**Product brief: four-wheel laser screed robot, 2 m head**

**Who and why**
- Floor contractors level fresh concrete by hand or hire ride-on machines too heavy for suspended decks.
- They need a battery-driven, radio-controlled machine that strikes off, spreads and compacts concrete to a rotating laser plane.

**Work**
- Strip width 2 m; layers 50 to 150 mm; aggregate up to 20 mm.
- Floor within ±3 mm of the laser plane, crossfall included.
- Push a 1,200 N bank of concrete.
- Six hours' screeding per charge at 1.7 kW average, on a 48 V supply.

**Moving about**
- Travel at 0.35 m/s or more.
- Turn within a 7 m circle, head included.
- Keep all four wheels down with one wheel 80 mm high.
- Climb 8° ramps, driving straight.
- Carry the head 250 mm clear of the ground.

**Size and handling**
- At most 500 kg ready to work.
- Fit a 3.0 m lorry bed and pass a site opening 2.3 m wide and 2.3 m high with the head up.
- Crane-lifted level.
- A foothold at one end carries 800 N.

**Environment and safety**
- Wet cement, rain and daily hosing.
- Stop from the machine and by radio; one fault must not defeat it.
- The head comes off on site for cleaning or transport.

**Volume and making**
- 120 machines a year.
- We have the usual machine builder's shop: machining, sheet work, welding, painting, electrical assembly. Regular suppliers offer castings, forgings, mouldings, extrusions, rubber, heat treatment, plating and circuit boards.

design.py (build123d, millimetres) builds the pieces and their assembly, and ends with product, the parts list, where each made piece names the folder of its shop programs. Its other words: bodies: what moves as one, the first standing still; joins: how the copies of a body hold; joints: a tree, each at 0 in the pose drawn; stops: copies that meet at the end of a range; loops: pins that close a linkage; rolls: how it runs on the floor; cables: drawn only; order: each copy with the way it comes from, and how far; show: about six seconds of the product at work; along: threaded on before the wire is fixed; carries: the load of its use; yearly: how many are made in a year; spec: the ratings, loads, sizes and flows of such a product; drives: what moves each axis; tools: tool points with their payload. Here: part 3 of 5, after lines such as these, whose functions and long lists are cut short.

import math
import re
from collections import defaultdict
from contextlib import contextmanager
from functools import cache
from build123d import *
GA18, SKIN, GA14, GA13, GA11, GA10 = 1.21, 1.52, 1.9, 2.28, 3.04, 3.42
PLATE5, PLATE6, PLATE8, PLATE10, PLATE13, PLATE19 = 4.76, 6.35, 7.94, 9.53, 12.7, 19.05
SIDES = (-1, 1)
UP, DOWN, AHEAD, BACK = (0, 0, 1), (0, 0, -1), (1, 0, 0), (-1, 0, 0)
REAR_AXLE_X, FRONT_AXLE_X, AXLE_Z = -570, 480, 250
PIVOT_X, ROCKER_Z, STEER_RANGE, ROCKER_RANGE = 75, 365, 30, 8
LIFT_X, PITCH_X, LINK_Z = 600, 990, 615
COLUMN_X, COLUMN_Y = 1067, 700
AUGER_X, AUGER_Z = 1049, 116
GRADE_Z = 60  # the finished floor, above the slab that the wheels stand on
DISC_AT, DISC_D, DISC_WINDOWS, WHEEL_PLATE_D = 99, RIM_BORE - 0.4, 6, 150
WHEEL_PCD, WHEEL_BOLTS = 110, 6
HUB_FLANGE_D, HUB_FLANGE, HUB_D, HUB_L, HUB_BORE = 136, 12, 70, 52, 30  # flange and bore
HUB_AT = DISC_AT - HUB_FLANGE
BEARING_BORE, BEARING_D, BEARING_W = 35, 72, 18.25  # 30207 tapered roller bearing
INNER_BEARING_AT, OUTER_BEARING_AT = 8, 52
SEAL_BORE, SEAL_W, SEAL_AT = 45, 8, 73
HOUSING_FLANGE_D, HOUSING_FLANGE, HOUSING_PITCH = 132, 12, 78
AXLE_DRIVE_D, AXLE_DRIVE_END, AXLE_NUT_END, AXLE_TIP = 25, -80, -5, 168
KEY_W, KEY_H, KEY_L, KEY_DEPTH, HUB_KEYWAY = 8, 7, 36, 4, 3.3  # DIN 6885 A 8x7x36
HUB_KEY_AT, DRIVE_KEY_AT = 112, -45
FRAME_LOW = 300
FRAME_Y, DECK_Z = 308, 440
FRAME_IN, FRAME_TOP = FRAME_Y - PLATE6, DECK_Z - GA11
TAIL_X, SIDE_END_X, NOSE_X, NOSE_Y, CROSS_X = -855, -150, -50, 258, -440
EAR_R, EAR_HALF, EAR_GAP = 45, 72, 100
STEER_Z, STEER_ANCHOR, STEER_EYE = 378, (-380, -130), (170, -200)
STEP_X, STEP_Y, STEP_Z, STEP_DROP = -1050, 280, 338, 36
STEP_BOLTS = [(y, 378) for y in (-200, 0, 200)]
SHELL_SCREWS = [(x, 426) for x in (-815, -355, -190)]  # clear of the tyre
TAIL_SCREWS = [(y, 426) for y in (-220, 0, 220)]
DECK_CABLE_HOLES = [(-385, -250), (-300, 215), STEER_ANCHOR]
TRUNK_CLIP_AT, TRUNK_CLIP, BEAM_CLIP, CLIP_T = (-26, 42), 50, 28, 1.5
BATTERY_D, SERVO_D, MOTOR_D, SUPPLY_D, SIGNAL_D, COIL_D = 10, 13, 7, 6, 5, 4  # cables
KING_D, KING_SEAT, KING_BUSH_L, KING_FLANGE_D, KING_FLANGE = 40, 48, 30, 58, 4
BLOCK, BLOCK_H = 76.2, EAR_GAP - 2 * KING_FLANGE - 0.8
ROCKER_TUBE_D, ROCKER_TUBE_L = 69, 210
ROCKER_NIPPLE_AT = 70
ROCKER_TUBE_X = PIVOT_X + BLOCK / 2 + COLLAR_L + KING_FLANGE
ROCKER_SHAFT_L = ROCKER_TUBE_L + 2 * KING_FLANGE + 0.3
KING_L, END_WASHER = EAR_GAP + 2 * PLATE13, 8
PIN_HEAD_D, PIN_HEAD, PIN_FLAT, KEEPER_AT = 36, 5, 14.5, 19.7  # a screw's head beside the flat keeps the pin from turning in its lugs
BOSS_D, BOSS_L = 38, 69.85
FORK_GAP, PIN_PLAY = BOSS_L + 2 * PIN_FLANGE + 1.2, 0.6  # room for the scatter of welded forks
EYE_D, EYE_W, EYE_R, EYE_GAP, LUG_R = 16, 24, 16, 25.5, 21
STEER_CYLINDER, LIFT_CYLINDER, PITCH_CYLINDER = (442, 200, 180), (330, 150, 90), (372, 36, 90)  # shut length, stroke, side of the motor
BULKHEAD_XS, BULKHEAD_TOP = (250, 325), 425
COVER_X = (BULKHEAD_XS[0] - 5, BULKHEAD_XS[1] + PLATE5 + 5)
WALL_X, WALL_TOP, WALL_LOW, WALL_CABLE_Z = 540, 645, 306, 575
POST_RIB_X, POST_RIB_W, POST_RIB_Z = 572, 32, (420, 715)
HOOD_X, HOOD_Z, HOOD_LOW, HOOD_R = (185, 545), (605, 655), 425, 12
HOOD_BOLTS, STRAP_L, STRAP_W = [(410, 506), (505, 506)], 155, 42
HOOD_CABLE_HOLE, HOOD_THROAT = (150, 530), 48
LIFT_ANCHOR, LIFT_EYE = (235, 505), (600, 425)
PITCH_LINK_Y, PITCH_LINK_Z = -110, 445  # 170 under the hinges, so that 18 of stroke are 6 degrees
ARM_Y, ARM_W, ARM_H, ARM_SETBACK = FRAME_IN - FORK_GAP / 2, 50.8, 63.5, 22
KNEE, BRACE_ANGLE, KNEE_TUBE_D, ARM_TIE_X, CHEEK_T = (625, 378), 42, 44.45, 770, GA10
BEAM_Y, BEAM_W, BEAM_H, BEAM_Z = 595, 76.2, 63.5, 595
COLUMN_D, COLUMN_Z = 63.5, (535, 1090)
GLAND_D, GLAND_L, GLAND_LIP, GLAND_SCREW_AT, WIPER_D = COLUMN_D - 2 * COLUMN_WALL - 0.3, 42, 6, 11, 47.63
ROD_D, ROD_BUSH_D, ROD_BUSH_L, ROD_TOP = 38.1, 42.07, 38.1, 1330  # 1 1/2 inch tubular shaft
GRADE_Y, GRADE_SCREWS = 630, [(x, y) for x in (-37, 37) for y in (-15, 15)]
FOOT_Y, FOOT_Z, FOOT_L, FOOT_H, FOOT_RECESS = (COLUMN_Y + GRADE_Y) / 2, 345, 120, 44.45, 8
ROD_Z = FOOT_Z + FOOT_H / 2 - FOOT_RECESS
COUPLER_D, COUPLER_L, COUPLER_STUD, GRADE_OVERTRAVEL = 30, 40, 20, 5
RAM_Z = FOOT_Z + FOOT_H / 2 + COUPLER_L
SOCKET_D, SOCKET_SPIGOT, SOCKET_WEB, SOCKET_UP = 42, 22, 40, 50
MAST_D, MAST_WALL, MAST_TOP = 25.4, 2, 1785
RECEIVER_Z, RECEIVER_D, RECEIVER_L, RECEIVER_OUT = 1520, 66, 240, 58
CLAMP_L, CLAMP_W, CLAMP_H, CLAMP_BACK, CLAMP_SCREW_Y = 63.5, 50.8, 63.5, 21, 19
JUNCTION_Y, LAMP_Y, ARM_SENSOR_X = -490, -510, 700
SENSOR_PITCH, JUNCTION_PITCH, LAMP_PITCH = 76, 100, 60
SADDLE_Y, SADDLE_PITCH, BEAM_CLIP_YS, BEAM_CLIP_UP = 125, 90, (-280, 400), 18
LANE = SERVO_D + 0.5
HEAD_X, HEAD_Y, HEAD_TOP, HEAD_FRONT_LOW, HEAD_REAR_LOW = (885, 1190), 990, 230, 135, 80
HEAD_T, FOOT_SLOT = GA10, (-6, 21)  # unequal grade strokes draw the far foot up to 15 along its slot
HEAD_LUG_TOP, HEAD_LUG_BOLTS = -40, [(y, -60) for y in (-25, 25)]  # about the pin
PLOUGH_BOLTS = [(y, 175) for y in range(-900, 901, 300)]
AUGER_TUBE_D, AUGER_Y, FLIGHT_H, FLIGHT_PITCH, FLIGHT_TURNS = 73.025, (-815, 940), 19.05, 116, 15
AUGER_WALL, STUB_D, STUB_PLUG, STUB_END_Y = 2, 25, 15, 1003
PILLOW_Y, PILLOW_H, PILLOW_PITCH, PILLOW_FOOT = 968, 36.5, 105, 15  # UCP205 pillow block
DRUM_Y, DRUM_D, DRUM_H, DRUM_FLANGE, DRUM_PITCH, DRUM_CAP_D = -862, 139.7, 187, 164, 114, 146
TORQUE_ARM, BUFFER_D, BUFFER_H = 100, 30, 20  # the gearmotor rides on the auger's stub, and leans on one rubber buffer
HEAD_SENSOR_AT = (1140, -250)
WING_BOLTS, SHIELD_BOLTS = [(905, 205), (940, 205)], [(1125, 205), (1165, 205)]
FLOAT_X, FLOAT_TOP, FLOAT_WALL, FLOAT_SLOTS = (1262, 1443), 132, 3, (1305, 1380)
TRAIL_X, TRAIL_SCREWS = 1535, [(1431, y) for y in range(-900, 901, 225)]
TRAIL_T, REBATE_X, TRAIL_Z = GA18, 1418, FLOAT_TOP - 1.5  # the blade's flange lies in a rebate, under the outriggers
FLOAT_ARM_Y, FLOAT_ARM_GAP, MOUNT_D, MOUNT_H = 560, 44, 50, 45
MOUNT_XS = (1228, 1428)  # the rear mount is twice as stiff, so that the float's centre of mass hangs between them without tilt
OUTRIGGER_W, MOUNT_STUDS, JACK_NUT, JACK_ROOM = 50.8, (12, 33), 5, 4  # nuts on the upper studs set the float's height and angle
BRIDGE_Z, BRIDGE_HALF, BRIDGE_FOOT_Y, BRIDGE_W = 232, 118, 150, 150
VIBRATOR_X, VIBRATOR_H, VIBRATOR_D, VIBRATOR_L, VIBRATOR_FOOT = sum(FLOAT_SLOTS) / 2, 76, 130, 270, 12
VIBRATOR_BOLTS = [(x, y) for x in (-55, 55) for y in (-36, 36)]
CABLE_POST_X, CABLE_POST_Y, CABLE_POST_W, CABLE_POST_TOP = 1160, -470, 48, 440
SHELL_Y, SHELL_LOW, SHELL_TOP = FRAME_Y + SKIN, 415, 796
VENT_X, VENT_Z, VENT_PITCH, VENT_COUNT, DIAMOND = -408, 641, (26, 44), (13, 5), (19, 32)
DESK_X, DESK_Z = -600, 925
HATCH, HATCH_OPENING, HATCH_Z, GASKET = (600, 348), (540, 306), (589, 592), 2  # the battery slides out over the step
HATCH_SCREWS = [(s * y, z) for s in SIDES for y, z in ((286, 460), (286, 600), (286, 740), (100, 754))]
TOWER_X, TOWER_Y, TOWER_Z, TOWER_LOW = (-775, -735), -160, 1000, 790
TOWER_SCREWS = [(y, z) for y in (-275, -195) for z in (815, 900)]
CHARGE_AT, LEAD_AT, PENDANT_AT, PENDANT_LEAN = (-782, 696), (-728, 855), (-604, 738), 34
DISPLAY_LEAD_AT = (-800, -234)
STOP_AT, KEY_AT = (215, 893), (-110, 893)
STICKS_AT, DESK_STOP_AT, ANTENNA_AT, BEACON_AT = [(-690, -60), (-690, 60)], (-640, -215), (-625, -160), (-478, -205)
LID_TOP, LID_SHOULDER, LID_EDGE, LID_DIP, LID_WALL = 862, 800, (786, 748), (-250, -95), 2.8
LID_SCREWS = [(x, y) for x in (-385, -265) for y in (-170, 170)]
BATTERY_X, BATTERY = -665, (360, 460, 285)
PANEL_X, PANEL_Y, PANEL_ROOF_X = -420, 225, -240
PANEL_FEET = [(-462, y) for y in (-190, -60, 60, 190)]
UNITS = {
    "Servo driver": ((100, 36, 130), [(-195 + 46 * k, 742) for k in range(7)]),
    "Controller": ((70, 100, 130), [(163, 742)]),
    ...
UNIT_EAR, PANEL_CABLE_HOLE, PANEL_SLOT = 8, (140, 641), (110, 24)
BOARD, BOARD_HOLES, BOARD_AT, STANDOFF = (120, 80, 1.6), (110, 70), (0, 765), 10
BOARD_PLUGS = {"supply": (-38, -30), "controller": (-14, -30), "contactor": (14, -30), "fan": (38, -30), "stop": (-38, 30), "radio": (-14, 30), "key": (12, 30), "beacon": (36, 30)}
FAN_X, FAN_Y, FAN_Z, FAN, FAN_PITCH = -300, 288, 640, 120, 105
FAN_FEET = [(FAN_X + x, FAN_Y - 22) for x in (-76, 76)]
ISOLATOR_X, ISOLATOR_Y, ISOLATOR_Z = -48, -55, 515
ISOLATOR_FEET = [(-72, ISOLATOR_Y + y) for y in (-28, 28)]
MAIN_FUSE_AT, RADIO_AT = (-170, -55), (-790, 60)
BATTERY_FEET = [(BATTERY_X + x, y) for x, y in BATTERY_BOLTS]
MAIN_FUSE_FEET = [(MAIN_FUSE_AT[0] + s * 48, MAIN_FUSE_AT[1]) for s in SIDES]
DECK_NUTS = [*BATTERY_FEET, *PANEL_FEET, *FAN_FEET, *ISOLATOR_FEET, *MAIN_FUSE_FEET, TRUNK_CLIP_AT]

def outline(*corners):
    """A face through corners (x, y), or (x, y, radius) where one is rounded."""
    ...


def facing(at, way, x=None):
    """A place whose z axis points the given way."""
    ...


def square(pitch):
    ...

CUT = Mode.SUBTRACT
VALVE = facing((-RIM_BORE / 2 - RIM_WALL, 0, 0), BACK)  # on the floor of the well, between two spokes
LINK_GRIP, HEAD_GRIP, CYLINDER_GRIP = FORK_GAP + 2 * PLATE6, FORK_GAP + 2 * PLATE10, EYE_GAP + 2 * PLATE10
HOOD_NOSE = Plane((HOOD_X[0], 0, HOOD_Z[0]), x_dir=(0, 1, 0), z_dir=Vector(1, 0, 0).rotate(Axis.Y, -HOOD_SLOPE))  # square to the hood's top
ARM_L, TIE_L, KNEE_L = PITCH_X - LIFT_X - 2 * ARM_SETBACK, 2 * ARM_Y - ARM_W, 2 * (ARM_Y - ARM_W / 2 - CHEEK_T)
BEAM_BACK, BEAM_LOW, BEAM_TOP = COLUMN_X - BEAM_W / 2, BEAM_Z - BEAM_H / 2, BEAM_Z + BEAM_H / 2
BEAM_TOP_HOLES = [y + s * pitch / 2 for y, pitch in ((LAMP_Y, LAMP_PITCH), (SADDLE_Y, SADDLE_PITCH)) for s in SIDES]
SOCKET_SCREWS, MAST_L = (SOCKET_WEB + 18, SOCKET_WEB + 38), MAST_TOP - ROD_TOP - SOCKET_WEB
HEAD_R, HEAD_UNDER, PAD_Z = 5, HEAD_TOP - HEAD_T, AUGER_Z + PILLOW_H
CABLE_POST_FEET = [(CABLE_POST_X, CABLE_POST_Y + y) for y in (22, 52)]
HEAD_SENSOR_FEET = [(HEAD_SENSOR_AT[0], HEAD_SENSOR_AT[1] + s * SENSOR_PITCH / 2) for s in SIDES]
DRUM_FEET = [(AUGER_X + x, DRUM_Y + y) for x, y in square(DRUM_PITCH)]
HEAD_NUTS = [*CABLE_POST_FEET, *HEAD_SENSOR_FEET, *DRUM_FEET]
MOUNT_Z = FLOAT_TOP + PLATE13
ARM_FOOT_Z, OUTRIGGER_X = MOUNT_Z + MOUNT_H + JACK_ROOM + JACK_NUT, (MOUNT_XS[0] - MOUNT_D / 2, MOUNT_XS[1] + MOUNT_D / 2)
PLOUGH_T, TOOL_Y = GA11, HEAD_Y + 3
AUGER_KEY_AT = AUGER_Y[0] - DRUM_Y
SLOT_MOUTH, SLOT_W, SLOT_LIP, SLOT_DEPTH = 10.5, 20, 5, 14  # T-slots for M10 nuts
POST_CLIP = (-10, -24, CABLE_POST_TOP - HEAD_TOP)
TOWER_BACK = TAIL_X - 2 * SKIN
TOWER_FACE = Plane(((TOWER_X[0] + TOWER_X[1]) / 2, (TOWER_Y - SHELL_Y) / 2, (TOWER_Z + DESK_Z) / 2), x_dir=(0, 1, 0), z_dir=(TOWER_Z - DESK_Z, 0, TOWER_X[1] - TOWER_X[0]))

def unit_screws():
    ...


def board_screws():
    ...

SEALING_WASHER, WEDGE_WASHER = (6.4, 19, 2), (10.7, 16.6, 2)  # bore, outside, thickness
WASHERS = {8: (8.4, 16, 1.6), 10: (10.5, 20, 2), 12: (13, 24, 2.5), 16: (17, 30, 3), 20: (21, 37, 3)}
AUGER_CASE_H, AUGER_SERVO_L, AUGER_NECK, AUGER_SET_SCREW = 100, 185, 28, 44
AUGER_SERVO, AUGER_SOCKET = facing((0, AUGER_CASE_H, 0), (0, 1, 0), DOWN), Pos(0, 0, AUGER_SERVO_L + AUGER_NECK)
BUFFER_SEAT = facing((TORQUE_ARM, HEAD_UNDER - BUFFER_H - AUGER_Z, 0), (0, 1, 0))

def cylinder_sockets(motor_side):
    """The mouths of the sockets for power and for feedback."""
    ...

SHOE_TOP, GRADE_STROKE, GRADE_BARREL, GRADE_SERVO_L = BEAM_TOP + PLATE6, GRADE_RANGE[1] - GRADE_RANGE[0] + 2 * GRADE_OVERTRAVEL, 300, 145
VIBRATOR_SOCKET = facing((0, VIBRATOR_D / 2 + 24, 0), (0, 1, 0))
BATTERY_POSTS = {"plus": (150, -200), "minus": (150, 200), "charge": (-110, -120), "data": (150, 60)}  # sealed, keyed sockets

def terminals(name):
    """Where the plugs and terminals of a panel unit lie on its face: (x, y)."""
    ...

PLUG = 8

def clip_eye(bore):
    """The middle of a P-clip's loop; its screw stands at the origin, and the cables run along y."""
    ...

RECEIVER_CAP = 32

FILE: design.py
@cache
def make_receiver():
    """End caps, spine and socket of a 360 degree laser receiver; its clamp face looks along +x."""
    r, end, back = RECEIVER_D / 2, RECEIVER_L / 2, RECEIVER_OUT - CLAMP_BACK
    with BuildPart() as case:
        revolve(Plane.XZ * outline((0, -end - 22), (9, -end - 22), (9, -end), (r, -end, 8), (r, RECEIVER_CAP - end), (12, RECEIVER_CAP - end), (12, end - RECEIVER_CAP), (r, end - RECEIVER_CAP), (r, end, 14), (0, end)), Axis.Z)
        with Locations((back - 8, 0, 0)):
            Box(16, CLAMP_W, RECEIVER_L - 30)
        with Locations(*[facing((back, s * CLAMP_SCREW_Y, s * CLAMP_SCREW_Y), (1, 0, 0)) for s in SIDES]):
            Hole(5 / 2, 10)
    return case.part


@cache
def make_receiver_window():
    with BuildPart() as window:
        with BuildSketch():
            Circle(RECEIVER_D / 2 - 2)
            Circle(RECEIVER_D / 2 - 5, mode=CUT)
            with Locations((RECEIVER_OUT - CLAMP_BACK - 16, 0)):
                Rectangle(20, RECEIVER_D, align=(Align.MIN, Align.CENTER), mode=CUT)
        extrude(amount=RECEIVER_L / 2 - RECEIVER_CAP, both=True)
    return window.part


# ---------------------------------------------------------------- where each copy goes, in the order of assembly

PLACES, BODIES, JOINS, STEPS = defaultdict(list), defaultdict(list), [], [[]]
SIDE_NAME = {-1: "near", 1: "far"}


def across(side):
    return 0, side, 0


def copy(piece, body, place):
    PLACES[piece].append(place)
    BODIES[body].append(f"{piece}-{len(PLACES[piece])}")
    return BODIES[body][-1]


TRAVEL = {"Washer": 30, "Lock nut": 30, "Panel nut": 50, "Clinch nut": 15, "End washer": 40, "King bush": 50, "Link bush": 40, "Key-": 20, "Link pin": 125, "Head pin": 135, "Jack nut": 40, "Grease nipple": 20, "Motor plug": 30,
          "Rivet nut": 20, "Rod wiper": 20, "Wedge washer": 30, "Sealing washer": 30, "Sheet grommet": 30, "Wall grommet": 30, "Slot grommet": 30, "Hood grommet": 30, "Socket grommet": 30,
          "Cylinder pin": 80, "Junction box": 100, "Tyre valve": 40, "Rod coupler": 40, "Slide block": 20, "Louvre": 30, "Lifting eye": 60, "Lead clip": 30,
          "Guide rod": 760, "Tee nut": 1600, "Column": 120, "Isolator-": 60, "Fan-": 40, "Auger flight": 1750, "@body": 600}


def step(names, way):
    """way is where it comes from, or a list of straight moves from its place outward."""
    length = re.search(r"M\d+x(\d+)-", names[0])
    travel = int(length[1]) + 10 if length else next((t for kind, t in TRAVEL.items() if names[0].startswith(kind)), 400)
    course = {"path": way} if isinstance(way, list) else {"from": [round(v, 5) for v in Vector(way).normalized()], "travel": travel}
    STEPS[-1].append({"put": names, **(course if STEPS[-1] else {})})


def z_of(place):
    return Plane(place).z_dir


def put(piece, body, place, way=None, **joins):
    """One copy, brought in from that way (else along its own z), and joined to others: weld=[...], press=[...]."""
    name = copy(piece, body, place)
    step([name], way or z_of(place))
    JOINS.extend([name, other, kind] for kind, others in joins.items() for other in others)
    return name


def put_all(piece, body, places, way=None, **joins):
    """Fasteners that all come in from one side: that way, else along their own z."""
    names = [copy(piece, body, place) for place in places]
    step(names, way or z_of(places[0]))
    JOINS.extend([name, other, kind] for kind, others in joins.items() for other in others for name in names)
    return names


def put_unit(way, *parts):
    """The parts (piece, body, place) of one bought unit."""
    names = [copy(*part) for part in parts]
    step(names, way)
    return names


@contextmanager
def aside(name, way):
    """What is put inside this block is built on the bench, and then comes in as one."""
    STEPS.append([])
    yield
    steps = STEPS.pop()
    STEPS[-1].append({"group": name, "steps": steps})
    step(["@" + name], way)


def bolt_through(bolt, d, body, places, grip, washers=(), nut_way=None):
    """Bolts with lock nuts on the far side of the grip; washers lie under the "head", the "nut" or both."""
    backs = [p * Pos(0, 0, -grip) * Rot(180, 0, 0) for p in places]
    for end, piece, faces, way in (("head", bolt, places, None), ("nut", f"Lock nut M{d}", backs, nut_way)):
        if end in washers:
            put_all(f"Washer M{d}", body, faces, way)
            faces = [p * Pos(0, 0, WASHERS[d][2]) for p in faces]
        put_all(piece, body, faces, way)


def pin_through(pin, d, body, centre, way, grip, keeper=None, way_in=None):
    """A headed pin through a fork, with washer and lock nut; keeper is the side of its flat and its keeper screw."""
    middle = facing(centre, way, keeper)
    name = put(pin, body, middle * Pos(0, 0, grip / 2), way_in)
    if keeper:
        put("Screw M6x8", body, middle * Pos(KEEPER_AT, 0, grip / 2))
    tail = middle * Pos(0, 0, -grip / 2 - PIN_PLAY) * Rot(180, 0, 0)
    put(f"Washer M{d}", body, tail)
    put(f"Lock nut M{d}", body, tail * Pos(0, 0, WASHERS[d][2]))
    return name


def bushes(piece, body, centre, way, length, seat):
    for side in SIDES:
        put(piece, body, facing(centre, Vector(way) * side) * Pos(0, 0, length / 2), press=[seat])


def panel_mount(piece, body, place, neck, sheet):
    put(piece, body, place)
    put(f"Panel nut M{neck}", body, place * Pos(0, 0, -sheet) * Rot(180, 0, 0))


def cylinder_place(anchor, eye, pin):
    way = (Vector(eye) - Vector(anchor)).normalized()
    return Plane(anchor, x_dir=Vector(pin).cross(way), z_dir=way).location


def hang_cylinder(name, base, way, pin_way=None):
    anchor, eye, pin, _ = CYLINDERS[name]
    place, title = cylinder_place(anchor, eye, pin), name.capitalize()
    put_unit(way, (f"{title} cylinder", f"{name} case", place), (f"{title} ram", f"{name} ram", place * Pos(0, 0, math.dist(anchor, eye))))
    pin_through("Cylinder pin", 12, base, anchor, pin, CYLINDER_GRIP, way_in=pin_way)


def pin_ram(name, load):
    pin_through("Cylinder pin", 12, load, *CYLINDERS[name][1:3], CYLINDER_GRIP)


def axle_place(x, side):
    return facing((x, side * FRAME_Y, AXLE_Z), across(side))


def gearmotor_place(x, side):
    return facing((x, side * FRAME_IN, AXLE_Z), across(side), AHEAD if x < 0 else UP)


WHEELS = {f"{end} {SIDE_NAME[side]} wheel": (end, x, side) for end, x in (("rear", REAR_AXLE_X), ("front", FRONT_AXLE_X)) for side in SIDES}
CYLINDERS = {
    "steering": ((*STEER_ANCHOR, STEER_Z), (*STEER_EYE, STEER_Z), UP, STEER_CYLINDER),
    "lift": ((LIFT_ANCHOR[0], 0, LIFT_ANCHOR[1]), (LIFT_EYE[0], 0, LIFT_EYE[1]), across(1), LIFT_CYLINDER),
    "pitch": ((LIFT_X, PITCH_LINK_Y, PITCH_LINK_Z), (PITCH_X, PITCH_LINK_Y, PITCH_LINK_Z), across(-1), PITCH_CYLINDER),
}
LUG_OUT, FORK_OUT, FLOAT_ARM_OUT = (EYE_GAP + PLATE10) / 2, (FORK_GAP + PLATE6) / 2, (FLOAT_ARM_GAP + PLATE5) / 2
KING = (PIVOT_X, 0, ROCKER_Z)

# Steel frames are MIG welded in jigs; aluminium and the thin covers are TIG welded. Each weldment is bored and coated before its bushes and rivet nuts go in.
# The bronze bushes are pressed in on a sizing mandrel, which leaves their bores at H7; grease fed between them drives the cement out.
# Every screw without a lock nut or a locking washer takes medium thread locker; the nuts of the pins are only drawn snug.

# Power-end frame, the deck last
tail = put("Tail plate", "rear", Pos(TAIL_X, 0, 0), UP)
rear_sides = [put("Rear side", "rear", Pos(0, s * (FRAME_Y - PLATE6 / 2), 0), across(s), weld=[tail]) for s in SIDES]
cross = put("Cross plate", "rear", Pos(CROSS_X, 0, 0), UP, weld=rear_sides)
for s in SIDES:
    put("Cylinder lug", "rear", Pos(*STEER_ANCHOR, STEER_Z + s * LUG_OUT), AHEAD, weld=[cross])
nose = put("Nose band", "rear", Pos(), AHEAD, weld=rear_sides)
spine = put("Spine", "rear", Pos(), UP, weld=[cross, nose])
for z in (ROCKER_Z - EAR_GAP / 2 - PLATE13, ROCKER_Z + EAR_GAP / 2):
    put("Pivot ear", "rear", Pos(PIVOT_X, 0, z), AHEAD, weld=[nose])
with aside("deck", UP):
    deck = put("Deck", "rear", Pos(0, 0, FRAME_TOP), UP, weld=[tail, *rear_sides, cross, nose, spine])
    put_all("Clinch nut M6", "rear", [facing((x, y, FRAME_TOP), DOWN) for x, y in DECK_NUTS], press=[deck])

# Centre joint
hang_cylinder("steering", "rear", [[45, 0, 0], [0, 35.5, 0], [495, -63, 0]])
with aside("knuckle", AHEAD):
    block = put("Knuckle block", "knuckle", Pos(*KING), UP)
    put("Rocker shaft", "knuckle", facing((PIVOT_X + BLOCK / 2, 0, ROCKER_Z), AHEAD), weld=[block])
    for s in SIDES:
        put("Steering arm", "knuckle", Pos(PIVOT_X, 0, STEER_Z + s * LUG_OUT), across(-1), weld=[block])
    put("Stop tongue", "knuckle", Pos(*KING), across(1), weld=[block])
    bushes("King bush", "knuckle", KING, UP, BLOCK_H, block)
    put("Grease nipple", "knuckle", facing((PIVOT_X - BLOCK / 2, 0, ROCKER_Z), BACK))
put("King pin", "rear", Pos(PIVOT_X, 0, ROCKER_Z + EAR_GAP / 2 + PLATE13))
under = facing((PIVOT_X, 0, ROCKER_Z - EAR_GAP / 2 - PLATE13), DOWN)
put("End washer", "rear", under)
put("Bolt M16x35", "rear", under * Pos(0, 0, END_WASHER))
pin_ram("steering", "knuckle")

# Head-end frame
with aside("head-end frame", AHEAD):
    tube = put("Rocker tube", "front", facing((ROCKER_TUBE_X, 0, ROCKER_Z), AHEAD, across(-1)))
    bulkheads = [put("Rocker bulkhead", "front", Pos(x, 0, 0), AHEAD, weld=[tube]) for x in BULKHEAD_XS]
    covers = [put("Rocker cover", "front", Pos(sum(COVER_X) / 2, 0, z), way, weld=bulkheads) for z, way in ((FRAME_LOW, DOWN), (BULKHEAD_TOP - GA10, UP))]
    for s in SIDES:
        put("Lift anchor", "front", Pos(0, s * LUG_OUT, 0), UP, weld=covers[1:])
    stay = put("Wall stay", "front", Pos(0, PITCH_LINK_Y, 0), AHEAD, weld=bulkheads[1:])
    front_sides = [put("Front side", "front", Pos(0, s * (FRAME_Y - PLATE6 / 2), 0), across(s), weld=bulkheads + covers) for s in SIDES]
    wall = put("Front wall", "front", Pos(WALL_X, 0, 0), AHEAD, weld=[*front_sides, stay])
    for s in SIDES:
        put("Post rib", "front", Pos(POST_RIB_X + PLATE6 / 2, s * FRAME_Y, 0) * Rot(0, 0, 90 - 90 * s), across(s), weld=[front_sides[s > 0]])
        put("Hinge lug", "front", Pos(LIFT_X, s * (ARM_Y - FORK_OUT), LINK_Z), AHEAD, weld=[wall])
        put("Pitch anchor", "front", Pos(LIFT_X, PITCH_LINK_Y + s * LUG_OUT, PITCH_LINK_Z) * Rot(90, 0, 0), AHEAD, weld=[wall])
    bushes("King bush", "front", (ROCKER_TUBE_X + ROCKER_TUBE_L / 2, 0, ROCKER_Z), AHEAD, ROCKER_TUBE_L, tube)
    put("Grease nipple", "front", facing((ROCKER_TUBE_X + ROCKER_NIPPLE_AT, -ROCKER_TUBE_D / 2, ROCKER_Z), across(-1)), [[0, -20, 0], [0, 0, -200]])
put("Wall grommet", "front", facing((WALL_X, SADDLE_Y, WALL_CABLE_Z), AHEAD), snap=[wall])
shaft_end = facing((ROCKER_TUBE_X - KING_FLANGE + ROCKER_SHAFT_L, 0, ROCKER_Z), AHEAD)
put("End washer", "knuckle", shaft_end)
put("Bolt M16x35", "knuckle", shaft_end * Pos(0, 0, END_WASHER))

# Axle units, gearmotors and wheels
for wheel, (frame, x, s) in WHEELS.items():
    axle, out, inward = axle_place(x, s), across(s), across(-s)
    key_place = lambda d, z: axle * Plane((d / 2 - KEY_DEPTH, 0, z), x_dir=UP, z_dir=AHEAD).location
    with aside(f"{wheel} axle", out):
        housing = put("Axle housing", frame, axle)
        outer = axle * Pos(0, 0, OUTER_BEARING_AT + BEARING_W) * Rot(180, 0, 0)
        cup, cone = put_unit(out, ("Bearing cup", frame, outer), ("Bearing cone", wheel, outer))
        put("Shaft seal", frame, axle * Pos(0, 0, SEAL_AT), press=[housing])
        stub = put("Stub axle", wheel, axle, press=[cone])
        inner = axle * Pos(0, 0, INNER_BEARING_AT)
        inner_cup, _ = put_unit(inward, ("Bearing cup", frame, inner), ("Bearing cone", wheel, inner))
        JOINS += [[cup, housing, "press"], [inner_cup, housing, "press"]]
        put("Axle nut", wheel, inner, inward)  # sets the play of the greased bearings; its nylon insert keeps it there
        put("Key", wheel, key_place(AXLE_DRIVE_D, DRIVE_KEY_AT))
        put("Key", wheel, key_place(HUB_BORE, HUB_KEY_AT))
    way_out = inward if frame == "rear" else [[0, -s * 85, 0], [0, 0, 480]]  # off its axle, and up through the hood's opening
    put_unit(way_out, ("Wheel gearmotor", frame, gearmotor_place(x, s)), ("Wheel gearmotor output", wheel, axle * Pos(0, 0, -PLATE6)))
    put_all("Screw M10x35", frame, [axle * Pos(u, v, HOUSING_FLANGE) for u, v in square(HOUSING_PITCH)])  # with flange sealant on both faces of the frame
    put("Hub", wheel, axle * Pos(0, 0, HUB_AT))
    put("Washer M20", wheel, axle * Pos(0, 0, HUB_AT + HUB_L))
    put("Lock nut M20", wheel, axle * Pos(0, 0, HUB_AT + HUB_L + WASHERS[20][2]))
    with aside(wheel, out):
        centre = axle * Pos(0, 0, DISC_AT + PLATE8 / 2)
        rim = put("Rim", wheel, centre)
        put("Wheel disc", wheel, axle * Pos(0, 0, DISC_AT), weld=[rim])
        put("Tyre valve", wheel, centre * VALVE, snap=[rim])
        put("Tyre", wheel, centre, press=[rim])  # its beads are levered over the flange by way of the well; foam, filled in through the valve, presses them on their seats
    put("Wheel plate", wheel, axle * Pos(0, 0, DISC_AT + PLATE8))
    put_all("Wheel bolt M12x25", wheel, [axle * Rot(0, 0, 30 + 360 / WHEEL_BOLTS * k) * Pos(WHEEL_PCD / 2, 0, DISC_AT + PLATE8 + GA11) for k in range(WHEEL_BOLTS)])

# Lift frame
with aside("lift frame", AHEAD):
    tie = put("Arm tie", "lift frame", Pos(ARM_TIE_X, 0, LINK_Z) * Rot(0, 0, 90), UP)
    for s in SIDES:
        y = s * ARM_Y
        with aside(f"{SIDE_NAME[s]} arm", across(s)):
            arm = put("Lift arm", "lift frame", Pos((LIFT_X + PITCH_X) / 2, y, LINK_Z), UP)
            brace = put("Brace", "lift frame", Pos(KNEE[0], y, KNEE[1]) * Rot(0, -BRACE_ANGLE, 0), DOWN, weld=[arm])
            for piece, x in (("Rear cheek", LIFT_X), ("Front cheek", PITCH_X)):
                cheeks = [put(piece, "lift frame", Pos(x, y + k * (ARM_W + CHEEK_T) / 2, LINK_Z), across(k), weld=[arm, brace]) for k in (-s, s)]
                put("Hinge boss", "lift frame", facing((x, y, LINK_Z), across(s), UP), weld=cheeks)
                JOINS += [[cheeks[0], "Knee tube-1", "weld"]] * (x == LIFT_X)
        JOINS.append([arm, tie, "weld"])
        if s < 0:
            with aside("knee", DOWN):
                knee = put("Knee tube", "lift frame", facing((KNEE[0], -KNEE_L / 2, KNEE[1]), across(1)))
                for k in SIDES:
                    put("Knee lug", "lift frame", Pos(KNEE[0], k * LUG_OUT, KNEE[1]), across(k), weld=[knee])
    for k, (s, x) in enumerate((s, x) for s in SIDES for x in (LIFT_X, PITCH_X)):
        bushes("Link bush", "lift frame", (x, s * ARM_Y, LINK_Z), across(1), BOSS_L, f"Hinge boss-{k + 1}")
        put("Grease nipple", "lift frame", Pos(x, s * ARM_Y, LINK_Z + BOSS_D / 2))
for s in SIDES:
    pin_through("Link pin", 16, "front", (LIFT_X, s * ARM_Y, LINK_Z), across(s), LINK_GRIP, AHEAD)
hang_cylinder("lift", "front", [[0, 0, 90], [-130, 0, 0], [0, 0, 200]])
pin_ram("lift", "lift frame")
hang_cylinder("pitch", "front", AHEAD, [[0, -75, 0], [-25, 0, 0], [0, 0, -300]])
arm_sensor = Pos(ARM_SENSOR_X, -ARM_Y, LINK_Z + ARM_H / 2) * Rot(0, 0, 90)
tie_saddle = Pos(ARM_TIE_X, SADDLE_Y, LINK_Z + ARM_W / 2)
for piece, place, pitch, member in (("Tilt sensor", arm_sensor, SENSOR_PITCH, "Lift arm-1"), ("Cable saddle", tie_saddle, SADDLE_PITCH, tie)):
    feet = [place * Pos(0, s * pitch / 2, 0) for s in SIDES]
    put_all("Rivet nut M6", "lift frame", feet, crimp=[member])
    put(piece, "lift frame", place)
    put_all("Screw M6x16", "lift frame", [foot * Pos(0, 0, 3) for foot in feet])

# Carrier with its uprights
with aside("carrier", AHEAD):
    beam = put("Carrier beam", "carrier", Pos(COLUMN_X, 0, BEAM_Z), UP)
    for s in SIDES:
        for k in SIDES:
            put("Carrier lug", "carrier", Pos(PITCH_X, s * ARM_Y + k * FORK_OUT, LINK_Z), BACK, weld=[beam])
        put("Pitch lug", "carrier", Pos(PITCH_X, PITCH_LINK_Y + s * LUG_OUT, PITCH_LINK_Z), BACK, weld=[beam])
    for s in SIDES:
        upright = Pos(COLUMN_X, s * COLUMN_Y, 0) * Rot(0, 0, 90 - 90 * s)
        wrap = put("Shoe wrap", "carrier", upright * Pos(0, 0, BEAM_LOW), across(s), weld=[beam])
        plates = [put("Shoe plate", "carrier", upright * Pos(0, 0, z), way, weld=[beam, wrap]) for z, way in ((BEAM_LOW - PLATE6, DOWN), (BEAM_TOP, UP))]
        put("Column", "carrier", upright * Pos(0, 0, COLUMN_Z[0]), weld=plates)
    for s in SIDES:
        for z, way in zip(COLUMN_Z, (DOWN, UP)):
            mouth = facing((COLUMN_X, s * COLUMN_Y, z), way)
            with aside(f"{SIDE_NAME[s]} gland {z}", way):
                gland = put("Gland", "carrier", mouth)
                put("Rod bush", "carrier", mouth * Pos(0, 0, -GLAND_L), -Vector(way), press=[gland])
                put("Rod wiper", "carrier", mouth, press=[gland])
            for k in SIDES:
                put("Button screw M5x10", "carrier", mouth * facing((k * COLUMN_D / 2, 0, -GLAND_SCREW_AT), (k, 0, 0)))
for s in SIDES:
    pin_through("Link pin", 16, "carrier", (PITCH_X, s * ARM_Y, LINK_Z), across(s), LINK_GRIP, AHEAD)
pin_ram("pitch", "carrier")

junction, lamp = facing((BEAM_BACK, JUNCTION_Y, BEAM_Z), BACK, (0, -1, 0)), Pos(COLUMN_X, LAMP_Y, BEAM_TOP)
beam_clips = [facing((COLUMN_X + BEAM_W / 2, y, BEAM_Z + BEAM_CLIP_UP), AHEAD, DOWN) for y in BEAM_CLIP_YS]
beam_faces = [beam_clips, [Pos(COLUMN_X, y, BEAM_TOP) for y in BEAM_TOP_HOLES], [junction * Pos(s * JUNCTION_PITCH / 2, 0, 0) for s in SIDES]]
for holes in beam_faces:
    put_all("Rivet nut M6", "carrier", holes, crimp=[beam])
put("Junction box", "carrier", junction)
put("Cable saddle", "carrier", Pos(COLUMN_X, SADDLE_Y, BEAM_TOP))
put_all("Cable clip", "carrier", beam_clips)
put_unit(UP, ("Work lamp", "carrier", lamp), ("Work lamp lens", "carrier", lamp))
for holes in beam_faces:
    put_all("Screw M6x16", "carrier", [hole * Pos(0, 0, 3) for hole in holes])

# Grade axes
for s in SIDES:
    rod, upright = f"{SIDE_NAME[s]} rod", Pos(COLUMN_X, s * COLUMN_Y, 0)
    flange = Pos(COLUMN_X, s * GRADE_Y, SHOE_TOP) * Rot(0, 0, 90 - 90 * s)
    put_unit(UP, ("Grade cylinder", "carrier", flange), ("Grade ram", rod, Pos(COLUMN_X, s * GRADE_Y, RAM_Z)))
    put_all("Screw M6x16", "carrier", [flange * Pos(u, v, 10) for u, v in GRADE_SCREWS])
    put("Rod coupler", rod, Pos(COLUMN_X, s * GRADE_Y, RAM_Z - COUPLER_L), DOWN)  # it lets the rod bend without loading the ram sideways
    put("Guide rod", rod, upright * Pos(0, 0, ROD_Z))
    under = lambda y: facing((COLUMN_X, s * y, FOOT_Z - FOOT_H / 2), DOWN)
    with aside(f"{SIDE_NAME[s]} foot", DOWN):
        foot = put("Rod foot", rod, Pos(COLUMN_X, s * FOOT_Y, FOOT_Z) * Rot(0, 0, 90 - 90 * s))
        bushes("Link bush", rod, (COLUMN_X, s * FOOT_Y, FOOT_Z), AHEAD, BOSS_L, foot)
        put("Grease nipple", rod, under(FOOT_Y))
    put("Rod bolt M24x65", rod, under(COLUMN_Y))
    put("Screw M12x60", rod, under(GRADE_Y))

# Head
AUGER = (AUGER_X, 0, AUGER_Z)
drum = Pos(AUGER_X, DRUM_Y, HEAD_TOP)
auger_drive = facing((AUGER_X, DRUM_Y, AUGER_Z), across(-1))
vibrator = facing((VIBRATOR_X, 0, BRIDGE_Z + VIBRATOR_H), across(-1))
PIVOT_GRIP = {-1: LINK_GRIP, 1: HEAD_GRIP}
with aside("head", DOWN):
    head = put("Head beam", "head", Pos(), UP)
    put_all("Clinch nut M6", "head", [facing((x, y, HEAD_UNDER), DOWN) for x, y in HEAD_NUTS], press=[head])
    for s in SIDES:
        put("Head rib", "head", Pos(0, s * FOOT_Y, 0), DOWN, weld=[head])
        end = put("End plate", "head", Pos(0, s * (HEAD_Y + PLATE6 / 2), 0), across(s), weld=[head])
        put("Bearing pad", "head", Pos(AUGER_X, s * PILLOW_Y, PAD_Z), DOWN, weld=[end])
        for k in SIDES:
            put("Head lug", "head", Pos(COLUMN_X + k * (PIVOT_GRIP[s] + PLATE10) / 2, s * FOOT_Y, FOOT_Z), UP, weld=[head])
            put("Arm rib", "head", Pos(0, s * FLOAT_ARM_Y + k * FLOAT_ARM_OUT, 0), DOWN, weld=[head])
        arms = [put("Float arm", "head", Pos(0, s * FLOAT_ARM_Y + k * FLOAT_ARM_OUT, 0), AHEAD, weld=[head]) for k in SIDES]
        put("Arm foot", "head", Pos(0, s * FLOAT_ARM_Y, ARM_FOOT_Z), DOWN, weld=[*arms, head])
    for s, piece in zip(SIDES, ("Eye plate", "Slide plate")):  # steel wearing plates, lined up on a gauge pin as they are bolted
        for k in SIDES:
            put(piece, "head", Pos(COLUMN_X + k * (PIVOT_GRIP[s] - PLATE6) / 2, s * FOOT_Y, FOOT_Z), UP)
            holes = [facing((COLUMN_X + k * (PIVOT_GRIP[s] / 2 - PLATE6), s * FOOT_Y + y, FOOT_Z + z), (-k, 0, 0)) for y, z in HEAD_LUG_BOLTS]
            bolt_through("Bolt M10x30", 10, "head", holes, PLATE6 + PLATE10, ("nut",))
    for k in SIDES:
        put("Slide block", "slide", facing((COLUMN_X + k * (HEAD_GRIP / 2 - PLATE6), FOOT_Y, FOOT_Z), (k, 0, 0)), (-k, 0, 0))
    put("Plough blade", "head", Pos(), BACK)
    bolt_through("Bolt M10x25", 10, "head", [facing((HEAD_X[0] - PLOUGH_T, y, z), BACK) for y, z in PLOUGH_BOLTS], PLOUGH_T + HEAD_T, ("head", "nut"))
    for s in SIDES:
        for piece in ("Plough wing", "Side shield"):
            put(piece, "head", Pos(0, s * (HEAD_Y + PLATE6 + GA13 / 2), 0), across(s))
        holes = [facing((x, s * (HEAD_Y + PLATE6 + GA13), z), across(s)) for x, z in WING_BOLTS + SHIELD_BOLTS]
        bolt_through("Bolt M8x25", 8, "head", holes, GA13 + PLATE6, ("nut",), [[0, -s * 55, 0], [0, 0, -200]])
    with aside("auger", DOWN):  # it is straightened between centres after welding
        tube = put("Auger tube", "auger", facing((AUGER_X, AUGER_Y[0], AUGER_Z), across(1)))
        put("Auger flight", "auger", facing((AUGER_X, (sum(AUGER_Y) - FLIGHT_PITCH * FLIGHT_TURNS) / 2, AUGER_Z), across(1)), weld=[tube])
        ends = [facing((AUGER_X, y, AUGER_Z), across(s)) for y, s in zip(AUGER_Y, SIDES)]
        put("Drive stub", "auger", ends[0], weld=[tube])
        put("Idle stub", "auger", ends[1], weld=[tube])
        put("Key", "auger", ends[0] * Plane((STUB_D / 2 - KEY_DEPTH, 0, AUGER_KEY_AT), x_dir=UP, z_dir=AHEAD).location)
        put_unit(across(-1), ("Auger gearmotor", "head", auger_drive), ("Auger gearmotor output", "auger", auger_drive))
        put("Set screw M6x6", "auger", auger_drive * facing((-STUB_D / 2 + 0.01 - 6, 0, AUGER_SET_SCREW), BACK))
        put("Torque buffer", "head", auger_drive * BUFFER_SEAT)
        for s in SIDES:
            pillow = facing((AUGER_X, s * PILLOW_Y, AUGER_Z), across(s), (-s, 0, 0))
            put_unit(across(s), ("Pillow block", "head", pillow), ("Pillow block insert", "auger", pillow))
            put("Set screw M6x6", "auger", pillow * facing((STUB_D / 2 - 0.01 + 6, 0, 20), AHEAD))
    for s in SIDES:
        for k in SIDES:
            hole = facing((AUGER_X + k * PILLOW_PITCH / 2, s * PILLOW_Y, PAD_Z - PILLOW_FOOT), DOWN)
            bolt_through("Screw M10x45", 10, "head", [hole], PILLOW_FOOT + PLATE13, ("nut",), [[0, 0, 22], [0, -s * 25, 0], [k * 50, 0, 0], [0, 0, -200]])
    put("Washer M8", "head", drum * Pos(TORQUE_ARM, 0, 0))
    put("Screw M8x12", "head", drum * Pos(TORQUE_ARM, 0, WASHERS[8][2]))
    with aside("motor guard", UP):
        flange = put("Guard flange", "head", drum)
        shell = put("Guard drum", "head", drum * Pos(0, 0, GA11), weld=[flange])
        cap = put("Guard cap", "head", drum * Pos(0, 0, GA11 + DRUM_H), weld=[shell])
        put("Socket grommet", "head", drum * Pos(0, 0, 2 * GA11 + DRUM_H), snap=[cap])
    put_all("Screw M6x12", "head", [Pos(x, y, HEAD_TOP + GA11) for x, y in DRUM_FEET])
    cable_post = Pos(CABLE_POST_X, CABLE_POST_Y, HEAD_TOP)
    with aside("cable post", UP):
        post = put("Cable post", "head", cable_post)
        put("Clinch nut M6", "head", cable_post * Pos(*POST_CLIP) * facing((0, 0, -GA11), DOWN), [[0, 0, -15], [0, -40, 0]], press=[post])
    put_all("Screw M6x12", "head", [Pos(x, y, HEAD_TOP + GA11) for x, y in CABLE_POST_FEET])
    put("Tilt sensor", "head", Pos(*HEAD_SENSOR_AT, HEAD_TOP))  # below the rods, so that the pitch axis takes out their bending too
    put_all("Screw M6x12", "head", [Pos(x, y, HEAD_TOP + 3) for x, y in HEAD_SENSOR_FEET])
    mounts = [Pos(x, s * FLOAT_ARM_Y, MOUNT_Z) for x in MOUNT_XS for s in SIDES]
    with aside("float", DOWN):
        float_beam = put("Float", "head", Pos(VIBRATOR_X, 0, GRADE_Z), UP)
        for s in SIDES:
            put("Float cap", "head", Pos(VIBRATOR_X, s * (HEAD_Y + GA11 / 2), GRADE_Z), across(s), weld=[float_beam])
        put_all("Rivet nut M6", "head", [Pos(x, y, TRAIL_Z) for x, y in TRAIL_SCREWS], crimp=[float_beam])
        put("Trailing blade", "head", Pos(), UP)  # bedded in sealant
        put_all("Button screw M6x16", "head", [Pos(x, y, TRAIL_Z + TRAIL_T) for x, y in TRAIL_SCREWS])
        for y in (-FLOAT_ARM_Y, -BRIDGE_FOOT_Y, BRIDGE_FOOT_Y, FLOAT_ARM_Y):
            step([copy("Tee nut", "head", Pos(x, y, FLOAT_TOP - SLOT_LIP)) for x in FLOAT_SLOTS], across(1))
        put_all("Outrigger", "head", [Pos(0, s * FLOAT_ARM_Y, FLOAT_TOP + PLATE13 / 2) for s in SIDES])
        put_all("Screw M10x25", "head", [Pos(x, s * FLOAT_ARM_Y, MOUNT_Z) for x in FLOAT_SLOTS for s in SIDES])
        put_all("Front mount", "head", mounts[:2])
        put_all("Rear mount", "head", mounts[2:])
        put_all("Jack nut", "head", [mount * Pos(0, 0, MOUNT_H + JACK_ROOM) for mount in mounts])
        with aside("vibrator", UP):
            put("Vibrator bridge", "head", Pos(VIBRATOR_X, 0, FLOAT_TOP))
            put_unit(UP, ("Vibrator", "head", vibrator), ("Vibrator rotor", "eccentric", vibrator))
            for s in SIDES:
                feet = [facing((VIBRATOR_X + x, y, BRIDGE_Z - PLATE5), DOWN) for x, y in VIBRATOR_BOLTS if s * x > 0]
                bolt_through("Bolt M10x30", 10, "head", feet, PLATE5 + VIBRATOR_FOOT, nut_way=[[0, 0, 15], [s * 60, 0, 0]])
        feet = [Pos(x, s * BRIDGE_FOOT_Y, FLOAT_TOP + PLATE5) for x in FLOAT_SLOTS for s in SIDES]
        put_all("Wedge washer M10", "head", feet)
        put_all("Screw M10x20", "head", [foot * Pos(0, 0, WEDGE_WASHER[2]) for foot in feet])
    seats = [mount * Pos(0, 0, ARM_FOOT_Z + PLATE6 - MOUNT_Z) for mount in mounts]
    put_all("Washer M10", "head", seats)
    put_all("Lock nut M10", "head", [seat * Pos(0, 0, WASHERS[10][2]) for seat in seats])
pin_through("Link pin", 16, "head", (COLUMN_X, -FOOT_Y, FOOT_Z), BACK, LINK_GRIP, DOWN)
pin_through("Head pin", 16, "slide", (COLUMN_X, FOOT_Y, FOOT_Z), BACK, HEAD_GRIP)

# With its three leads unplugged and this clip undone, the head comes off on its two pins.
put("Motor plug", "head", auger_drive * AUGER_SERVO * AUGER_SOCKET * Rot(0, 0, -35))
put("Motor plug", "head", vibrator * VIBRATOR_SOCKET)
put("Lead clip", "head", cable_post * Pos(*POST_CLIP))
put("Screw M6x12", "head", cable_post * Pos(*POST_CLIP) * Pos(0, 0, 2 * CLIP_T))

# Masts and receivers
for s in SIDES:
    rod, top = f"{SIDE_NAME[s]} rod", Pos(COLUMN_X, s * COLUMN_Y, ROD_TOP)
    put("Mast socket", rod, top)
    mast = put("Mast", rod, top * Pos(0, 0, SOCKET_WEB))
    put_all("Set screw M6x6", rod, [top * facing((MAST_D / 2 + 6, 0, z), AHEAD) for z in SOCKET_SCREWS])
    clamp = Pos(COLUMN_X, s * COLUMN_Y, RECEIVER_Z)
    with aside(f"{SIDE_NAME[s]} receiver", UP):
        put("Receiver clamp", rod, clamp)
        put_unit(BACK, *[(piece, rod, clamp * Pos(-RECEIVER_OUT, 0, 0)) for piece in ("Laser receiver", "Receiver window")])
        put_all("Screw M5x70", rod, [clamp * facing((CLAMP_L - CLAMP_BACK, k * CLAMP_SCREW_Y, k * CLAMP_SCREW_Y), AHEAD) for k in SIDES])
    put("Star knob", rod, clamp * facing((MAST_D / 2, 0, 0), AHEAD))
    put("Mast cap", rod, Pos(COLUMN_X, s * COLUMN_Y, MAST_TOP), press=[mast])

# Electrics
on_panel = lambda y, z: facing((PANEL_X, y, z), AHEAD)
board = facing((PANEL_X - STANDOFF, *BOARD_AT), BACK, (0, -1, 0))
put_all("Deck grommet", "rear", [Pos(x, y, DECK_Z) for x, y in DECK_CABLE_HOLES], snap=[deck])
with aside("electrical panel", UP):
    panel = put("Electrical panel", "rear", Pos(), UP)
    put_all("Standoff", "rear", [facing((PANEL_X, y, z), BACK) for y, z in board_screws()], press=[panel])
    put_all("Clinch nut M6", "rear", [facing((x, y, LID_TOP - LID_WALL - PLATE5), DOWN) for x, y in LID_SCREWS], press=[panel])
    put("Slot grommet", "rear", on_panel(*PANEL_CABLE_HOLE), snap=[panel])
    put("Interface board", "rear", board)
    put_all("Screw M3x6", "rear", [facing((PANEL_X - STANDOFF - BOARD[2], y, z), BACK) for y, z in board_screws()])
    for piece, (_, places) in UNITS.items():
        put_all(piece, "rear", [on_panel(y, z) for y, z in places])
    put_all("Screw M4x8", "rear", [on_panel(y, z) * Pos(0, 0, 3) for y, z in unit_screws()])
put_all("Screw M6x12", "rear", [Pos(x, y, DECK_Z + PLATE5) for x, y in PANEL_FEET])
put("Battery", "rear", Pos(BATTERY_X, 0, DECK_Z))
put_all("Screw M6x12", "rear", [Pos(x, y, DECK_Z + 4) for x, y in BATTERY_FEET])
put("Main fuse", "rear", Pos(*MAIN_FUSE_AT, DECK_Z) * Rot(0, 0, 90))
put_all("Screw M6x12", "rear", [Pos(x, y, DECK_Z + 3) for x, y in MAIN_FUSE_FEET])
with aside("fan", UP):
    fan = facing((FAN_X, FAN_Y - GA11, FAN_Z), across(-1))
    bracket = put("Fan bracket", "rear", Pos(FAN_X, FAN_Y, DECK_Z))
    put_all("Clinch nut M4", "rear", [fan * Pos(u, v, -GA11) * Rot(180, 0, 0) for u, v in square(FAN_PITCH)], press=[bracket])
    put("Fan", "rear", fan)
    put("Fan guard", "rear", fan * Pos(0, 0, 25))
    put_all("Screw M4x35", "rear", [fan * Pos(u, v, 27) for u, v in square(FAN_PITCH)])
trunk_clip = Pos(*TRUNK_CLIP_AT, DECK_Z) * Rot(0, 0, 90)
put("Harness clip", "rear", trunk_clip)
put("Screw M6x12", "rear", trunk_clip * Pos(0, 0, 2 * CLIP_T))
put("Isolator bracket", "rear", Pos(ISOLATOR_X, ISOLATOR_Y, DECK_Z))
put_all("Screw M6x12", "rear", [Pos(x, y, DECK_Z + GA11) for x, y in FAN_FEET + ISOLATOR_FEET])
panel_mount("Isolator", "rear", facing((ISOLATOR_X, ISOLATOR_Y, ISOLATOR_Z), AHEAD), 22, GA11)

# Covers
with aside("body", UP):
    shell = put("Body shell", "rear", Pos(), UP)
    desk = put("Desk", "rear", Pos(), UP, weld=[shell])
    put_all("Clinch nut M5", "rear", [facing((TAIL_X, y, z), AHEAD) for y, z in TOWER_SCREWS + HATCH_SCREWS], press=[desk])
    for s in SIDES:
        put("Louvre", "rear", facing((VENT_X, s * FRAME_Y, VENT_Z), across(-s), (s, 0, 0)), glue=[shell])  # bonded with MS polymer sealant
    for piece, (y, z) in (("Stop button", STOP_AT), ("Key switch", KEY_AT)):
        panel_mount(piece, "rear", facing((DESK_X, y, z), AHEAD), 22, SKIN)
    panel_mount("Stop button", "rear", Pos(*DESK_STOP_AT, DESK_Z), 22, SKIN)
    for at in STICKS_AT:
        panel_mount("Joystick", "rear", Pos(*at, DESK_Z), 22, SKIN)
    panel_mount("Antenna", "rear", Pos(*ANTENNA_AT, DESK_Z), 20, SKIN)
    panel_mount("Charge socket", "rear", facing((CHARGE_AT[0], -SHELL_Y, CHARGE_AT[1]), across(-1)), 32, SKIN)
    panel_mount("Cable gland", "rear", facing((LEAD_AT[0], -SHELL_Y, LEAD_AT[1]), across(-1)), 20, SKIN)
    put("Radio", "rear", facing((*RADIO_AT, DESK_Z - SKIN), DOWN))
    bolt_through("Screw M4x12", 4, "rear", [Pos(RADIO_AT[0], RADIO_AT[1] + s * 63, DESK_Z) for s in SIDES], SKIN + 3)
    put("Sheet grommet", "rear", Pos(*DISPLAY_LEAD_AT, DESK_Z), snap=[desk])
    with aside("end housing", UP):
        tower = put("End housing", "rear", Pos(), UP)
        put("Outer cheek", "rear", Pos(0, -SHELL_Y, 0), across(-1), weld=[tower])
        put("Inner cheek", "rear", Pos(0, TOWER_Y + SKIN, 0), across(1), weld=[tower])
        panel_mount("Display", "rear", TOWER_FACE.location, 22, SKIN)
    put_all("Button screw M5x8", "rear", [facing((TOWER_BACK, y, z), BACK) for y, z in TOWER_SCREWS])
for s in SIDES:
    put_all("Button screw M6x10", "rear", [facing((x, s * SHELL_Y, z), across(s)) for x, z in SHELL_SCREWS])

put("Hatch gasket", "rear", Pos(TAIL_X - SKIN, 0, 0), BACK, glue=[desk])
put("Hatch", "rear", Pos(TAIL_X - SKIN - GASKET, 0, 0), BACK)
put_all("Button screw M5x10", "rear", [facing((TAIL_X - SKIN - GASKET - GA14, y, z), BACK) for y, z in HATCH_SCREWS])
put_all("Button screw M6x16", "rear", [facing((TAIL_X - SKIN - GASKET - GA14, y, z), BACK) for y, z in TAIL_SCREWS])  # through hatch and body; with the hatch off, the side screws hold the body
put("Step", "rear", Pos(TAIL_X, 0, STEP_Z), BACK)
# The middle bolt is the third lifting point: a spreader over it and the eyes of the two posts lifts the machine level.
step_holes = [facing((TAIL_X - PLATE5, y, z), BACK, UP) for y, z in STEP_BOLTS]
for bolt, holes in (("Bolt M10x25", step_holes[::2]), ("Lifting eye", step_holes[1:2])):
    bolt_through(bolt, 10, "rear", holes, PLATE5 + PLATE6, nut_way=[[20, 0, 0], [0, 0, -150]])
with aside("lid", [[0, 0, 11], [35, 0, 0], [0, 0, 200]]):
    put("Lid", "rear", Pos(), UP)
    panel_mount("Beacon", "rear", Pos(*BEACON_AT, LID_TOP), 22, LID_WALL)
put_all("Sealing washer M6", "rear", [Pos(x, y, LID_TOP) for x, y in LID_SCREWS])
put_all("Button screw M6x16", "rear", [Pos(x, y, LID_TOP + SEALING_WASHER[2]) for x, y in LID_SCREWS])
pendant = facing((PENDANT_AT[0], -SHELL_Y, PENDANT_AT[1]), across(-1)) * Rot(0, 0, PENDANT_LEAN)
put("Pendant", "rear", pendant, magnet=[shell])
hood_hole = HOOD_NOSE.location * Pos(HOOD_CABLE_HOLE[0], HOOD_CABLE_HOLE[1] - HOOD_Z[0], 0) * Rot(180, 0, 0)
with aside("hood", UP):
    hood = put("Hood", "front", Pos(), UP)
    hood_nose = put("Hood nose", "front", HOOD_NOSE.location, -HOOD_NOSE.z_dir, weld=[hood])
    put("Hood grommet", "front", hood_hole, snap=[hood_nose])
for s in SIDES:
    put("Hood strap", "front", facing(((HOOD_BOLTS[0][0] + HOOD_BOLTS[1][0]) / 2, s * SHELL_Y, HOOD_BOLTS[0][1]), across(s)))
    put_all("Screw M6x16", "front", [facing((x, s * (SHELL_Y + PLATE5), z), across(s)) for x, z in HOOD_BOLTS])


# ---------------------------------------------------------------- harness

CABLES = []
BEND = 3.3  # bends have so many diameters of radius


def plug(place, out):
    """The first two corners of a cable that leaves along the z axis of a place."""
    return [place.position, (place * Pos(0, 0, out)).position]


def into(place, out):
    return plug(place, out)[::-1]


def on(piece, number=1):
    return PLACES[piece][number - 1]


def terminal(unit, number, k):
    return on(unit, number) * Pos(*terminals(unit)[k], UNITS[unit][0][0] + PLUG)


def board_plug(name):
    return on("Interface board") * Pos(*BOARD_PLUGS[name], BOARD[2])


def tail_of(piece, length, number=1):
    return on(piece, number) * facing((0, 0, -length), DOWN)


def laid(d, *runs):
    """Points and directions along straight runs with rounded corners. A run is a body and the corners that are tied to it."""
    corners = [(body, Vector(p)) for body, *points in runs for p in points]
    ways = [(b - a).normalized() for (_, a), (_, b) in zip(corners, corners[1:])]
    points = [(*corners[0], ways[0])]
    for (before, o), (body, p), (after, q), a, b in zip(corners, corners[1:], corners[2:], ways, ways[1:]):
        reach = BEND * d * math.tan(math.radians(a.get_angle(b)) / 2)
        if before != after:  # a free span sweeps wider
            reach = max(reach, min(3 * reach, 0.35 * (p - o).length, 0.35 * (q - p).length))
        points += [(body, p - a * reach, a), (body, p + b * reach, b)] if reach > 1 else [(body, p, b)]
    points.append((*corners[-1], ways[-1]))
    return [point for point, before in zip(points, [None] + points) if not before or (point[1] - before[1]).length > 1]


def lay(d, points, finish="black rubber"):
    CABLES.append({"d": d, "finish": finish, "through": [[body, [round(v, 1) for v in p], [round(v, 3) for v in way]] for body, p, way in points]})


def cable(d, *runs, finish="black rubber"):
    lay(d, laid(d, *runs), finish)


def ram_leads(name, driver, out, *runs):
    """A cylinder's motor lead, and beside it the lead of its end switches and position feedback."""
    for k, d, s, socket in zip((3, 4), (SUPPLY_D, COIL_D), SIDES, cylinder_sockets(CYLINDERS[name][3][2])):
        between = [(body, *[Vector(p) + (0, 3 * s, 0) for p in points]) for body, *points in runs]
        cable(d, ("rear", *plug(terminal("Motor driver", driver, k), out)), *between, (f"{name} case", *into(on(f"{name.capitalize()} cylinder") * socket, 50)))


def jumper(d, start, end, x, finish="black rubber"):
    """A lead from one terminal of the panel to another, by way of the plane x in front of them."""
    a, b = start.position, end.position
    cable(d, ("rear", a, (x, a.Y, a.Z), (x, b.Y, b.Z), b), finish=finish)


def through_panel(lane):
    """From the front of the panel through its slot, to the gap before the battery."""
    y, z = PANEL_CABLE_HOLE[0] - 44 + 11 * lane, PANEL_CABLE_HOLE[1]
    return [(-315, y, z), (-462, y, z)]


def from_front(start, lane):
    return [*plug(start, -315 - start.position.X), *through_panel(lane)]


def trunk(lane):
    """One of the nine lanes of the bundle that crosses the centre joint in a loop and enters the hood."""
    beside = Vector(0, 17.5, 0).rotate(Axis.X, 45 * lane) if lane < 8 else Vector()
    mouth, out = hood_hole.position, z_of(hood_hole)
    eye = (trunk_clip * clip_eye(TRUNK_CLIP)).position
    rear = [eye + (-110, 0, 0), eye + (45, 0, 0), (70, -70, 505)]
    front = [mouth + out * 75, mouth - out * 80]
    return ("rear", *[Vector(p) + beside for p in rear]), ("front", *[p + beside for p in front])


def through_wall(lane):
    """One of the six lanes through the grommet of the front wall."""
    beside = Vector(0, -14, 0).rotate(Axis.X, -60 * lane)
    return "front", *[Vector(x, SADDLE_Y, WALL_CABLE_Z) + beside for x in (WALL_X - 70, WALL_X + 35)]


def along_arms(lane):
    """On from the hood through the front wall, and under the saddles of the lift frame and the carrier."""
    beside = Vector(0, LANE * (lane - 2), 0)
    on_tie, on_beam = LINK_Z + ARM_W / 2 + SERVO_D / 2, BEAM_TOP + SERVO_D / 2
    runs = [("lift frame", (625, 555), (700, on_tie), (850, on_tie), (925, 700)), ("carrier", (1000, on_beam))]
    return [through_wall(lane), *[(body, *[Vector(x, SADDLE_Y, z) + beside for x, z in points]) for body, *points in runs]]


def off_beam(lane, ahead):
    return COLUMN_X + BEAM_W / 2 + ahead, SADDLE_Y + LANE * (lane - 2), BEAM_TOP + SERVO_D / 2


def in_clip(number, x, z, start, end):
    """A straight run along the front of the carrier beam, through one of its clips."""
    eye = (on("Cable clip", number) * clip_eye(BEAM_CLIP)).position
    return [(eye.X + x, y, eye.Z + z) for y in (start, end)]


RED, VIOLET = "red rubber", "violet rubber"
post = lambda name: on("Battery") * Pos(*BATTERY_POSTS[name], BATTERY[2] + 14)

# Battery circuit
fuse_in, fuse_out = facing((MAIN_FUSE_AT[0] - 40, MAIN_FUSE_AT[1], DECK_Z + 22), BACK), Pos(MAIN_FUSE_AT[0] + 20, MAIN_FUSE_AT[1], DECK_Z + 38)
studs = [tail_of("Isolator", 45) * Pos(s * 5, 0, 0) for s in SIDES]
cable(BATTERY_D, ("rear", *plug(post("plus"), 45), (-440, -262, 784), (-255, -262, 784), (-255, -262, DECK_Z + 22), *into(fuse_in, 45)), finish=RED)
cable(BATTERY_D, ("rear", *plug(fuse_out, ISOLATOR_Z - DECK_Z - 38), studs[0].position), finish=RED)
cable(BATTERY_D, ("rear", *plug(studs[1], 30), *into(terminal("Contactor", 2, 0), 130)), finish=RED)
jumper(BATTERY_D, terminal("Contactor", 2, 2), terminal("Contactor", 1, 0), -305, RED)
jumper(BATTERY_D, terminal("Contactor", 1, 2), terminal("Fuse block", 1, 7), -300, RED)
cable(BATTERY_D, ("rear", *plug(post("minus"), 45), (-440, 246, 784), (-205, 246, 784), (-205, 246, 513), *into(terminal("Fuse block", 1, 15), 162)))
cable(8, ("rear", *plug(tail_of("Charge socket", 35), 32), (-782, -242, 775), *into(post("charge"), 36)))
jumper(SUPPLY_D, terminal("Contactor", 2, 0), terminal("Fuse block", 1, 6), -325, RED)
for k in range(7):
    jumper(SUPPLY_D, terminal("Fuse block", 1, (0, 1, 2, 8, 9, 10, 11)[k]), terminal("Servo driver", k + 1, 0), -250 - 4 * k, RED)
for k in range(4):
    jumper(SUPPLY_D, terminal("Fuse block", 1, (3, 4, 12, 13)[k]), terminal("Motor driver", k + 1, 0), -290 - 7 * k, RED)

# CAN 1, from driver to driver
chain = [("Servo driver", k) for k in range(7, 0, -1)] + [("Motor driver", k) for k in range(1, 5)]
for start, driver in zip([terminal("Controller", 1, 0)] + [terminal(*driver, 2) for driver in chain], chain):
    jumper(SIGNAL_D, start, terminal(*driver, 1), max(start.position.X, terminal(*driver, 1).position.X) + 20, VIOLET)

# Controls
for lane, (start, name) in enumerate(((terminal("Controller", 1, 1), "controller"), (terminal("Converter", 1, 0), "supply"), (terminal("Contactor", 1, 1), "contactor"))):
    cable(SIGNAL_D, ("rear", *from_front(start, lane), *into(board_plug(name), 30)))
jumper(SIGNAL_D, terminal("Contactor", 1, 1), terminal("Contactor", 2, 1), -328)
cable(SIGNAL_D, ("rear", *from_front(terminal("Controller", 1, 3), 3), (-462, 129, 775), *into(post("data"), 36)), finish=VIOLET)
for k in range(2):
    cable(SIGNAL_D, ("rear", *from_front(terminal("Controller", 1, 4 + k), 4 + k), (-462, 140 + 11 * k, 750), (-560, 130 + 11 * k, 750), *into(tail_of("Joystick", 45, k + 1), 130)))
cable(SIGNAL_D, ("rear", *from_front(terminal("Controller", 1, 6), 6), (-462, 162, 760), (-640, 162, 760), (*DISPLAY_LEAD_AT, 815), *into(tail_of("Display", 18), 33)), finish=VIOLET)
lead = on("Cable gland")
inside = laid(MOTOR_D, ("rear", *plug(terminal("Controller", 1, 7), 32), (-310, 173, 615), (-385, 173, PANEL_CABLE_HOLE[1]), through_panel(7)[1], (-462, 173, 740), (-600, 165, 740),
                        (LEAD_AT[0], -200, 740), (LEAD_AT[0], -200, LEAD_AT[1]), (lead * Pos(0, 0, 28)).position))
loop = [((-728, -368, 825), DOWN), ((-757, -360, 790), (-1, 0.2, 0)), ((-785, -350, 815), (0, 0.2, 1)), ((-755, -345, 840), AHEAD), ((-690, -328, 838), (1, 0.2, -0.15))]
grip = pendant * facing((0, 88, 14), (0, 1, 0))
lay(MOTOR_D, [*inside, *[("rear", Vector(p), Vector(way).normalized()) for p, way in loop], ("rear", grip.position, -z_of(grip))])
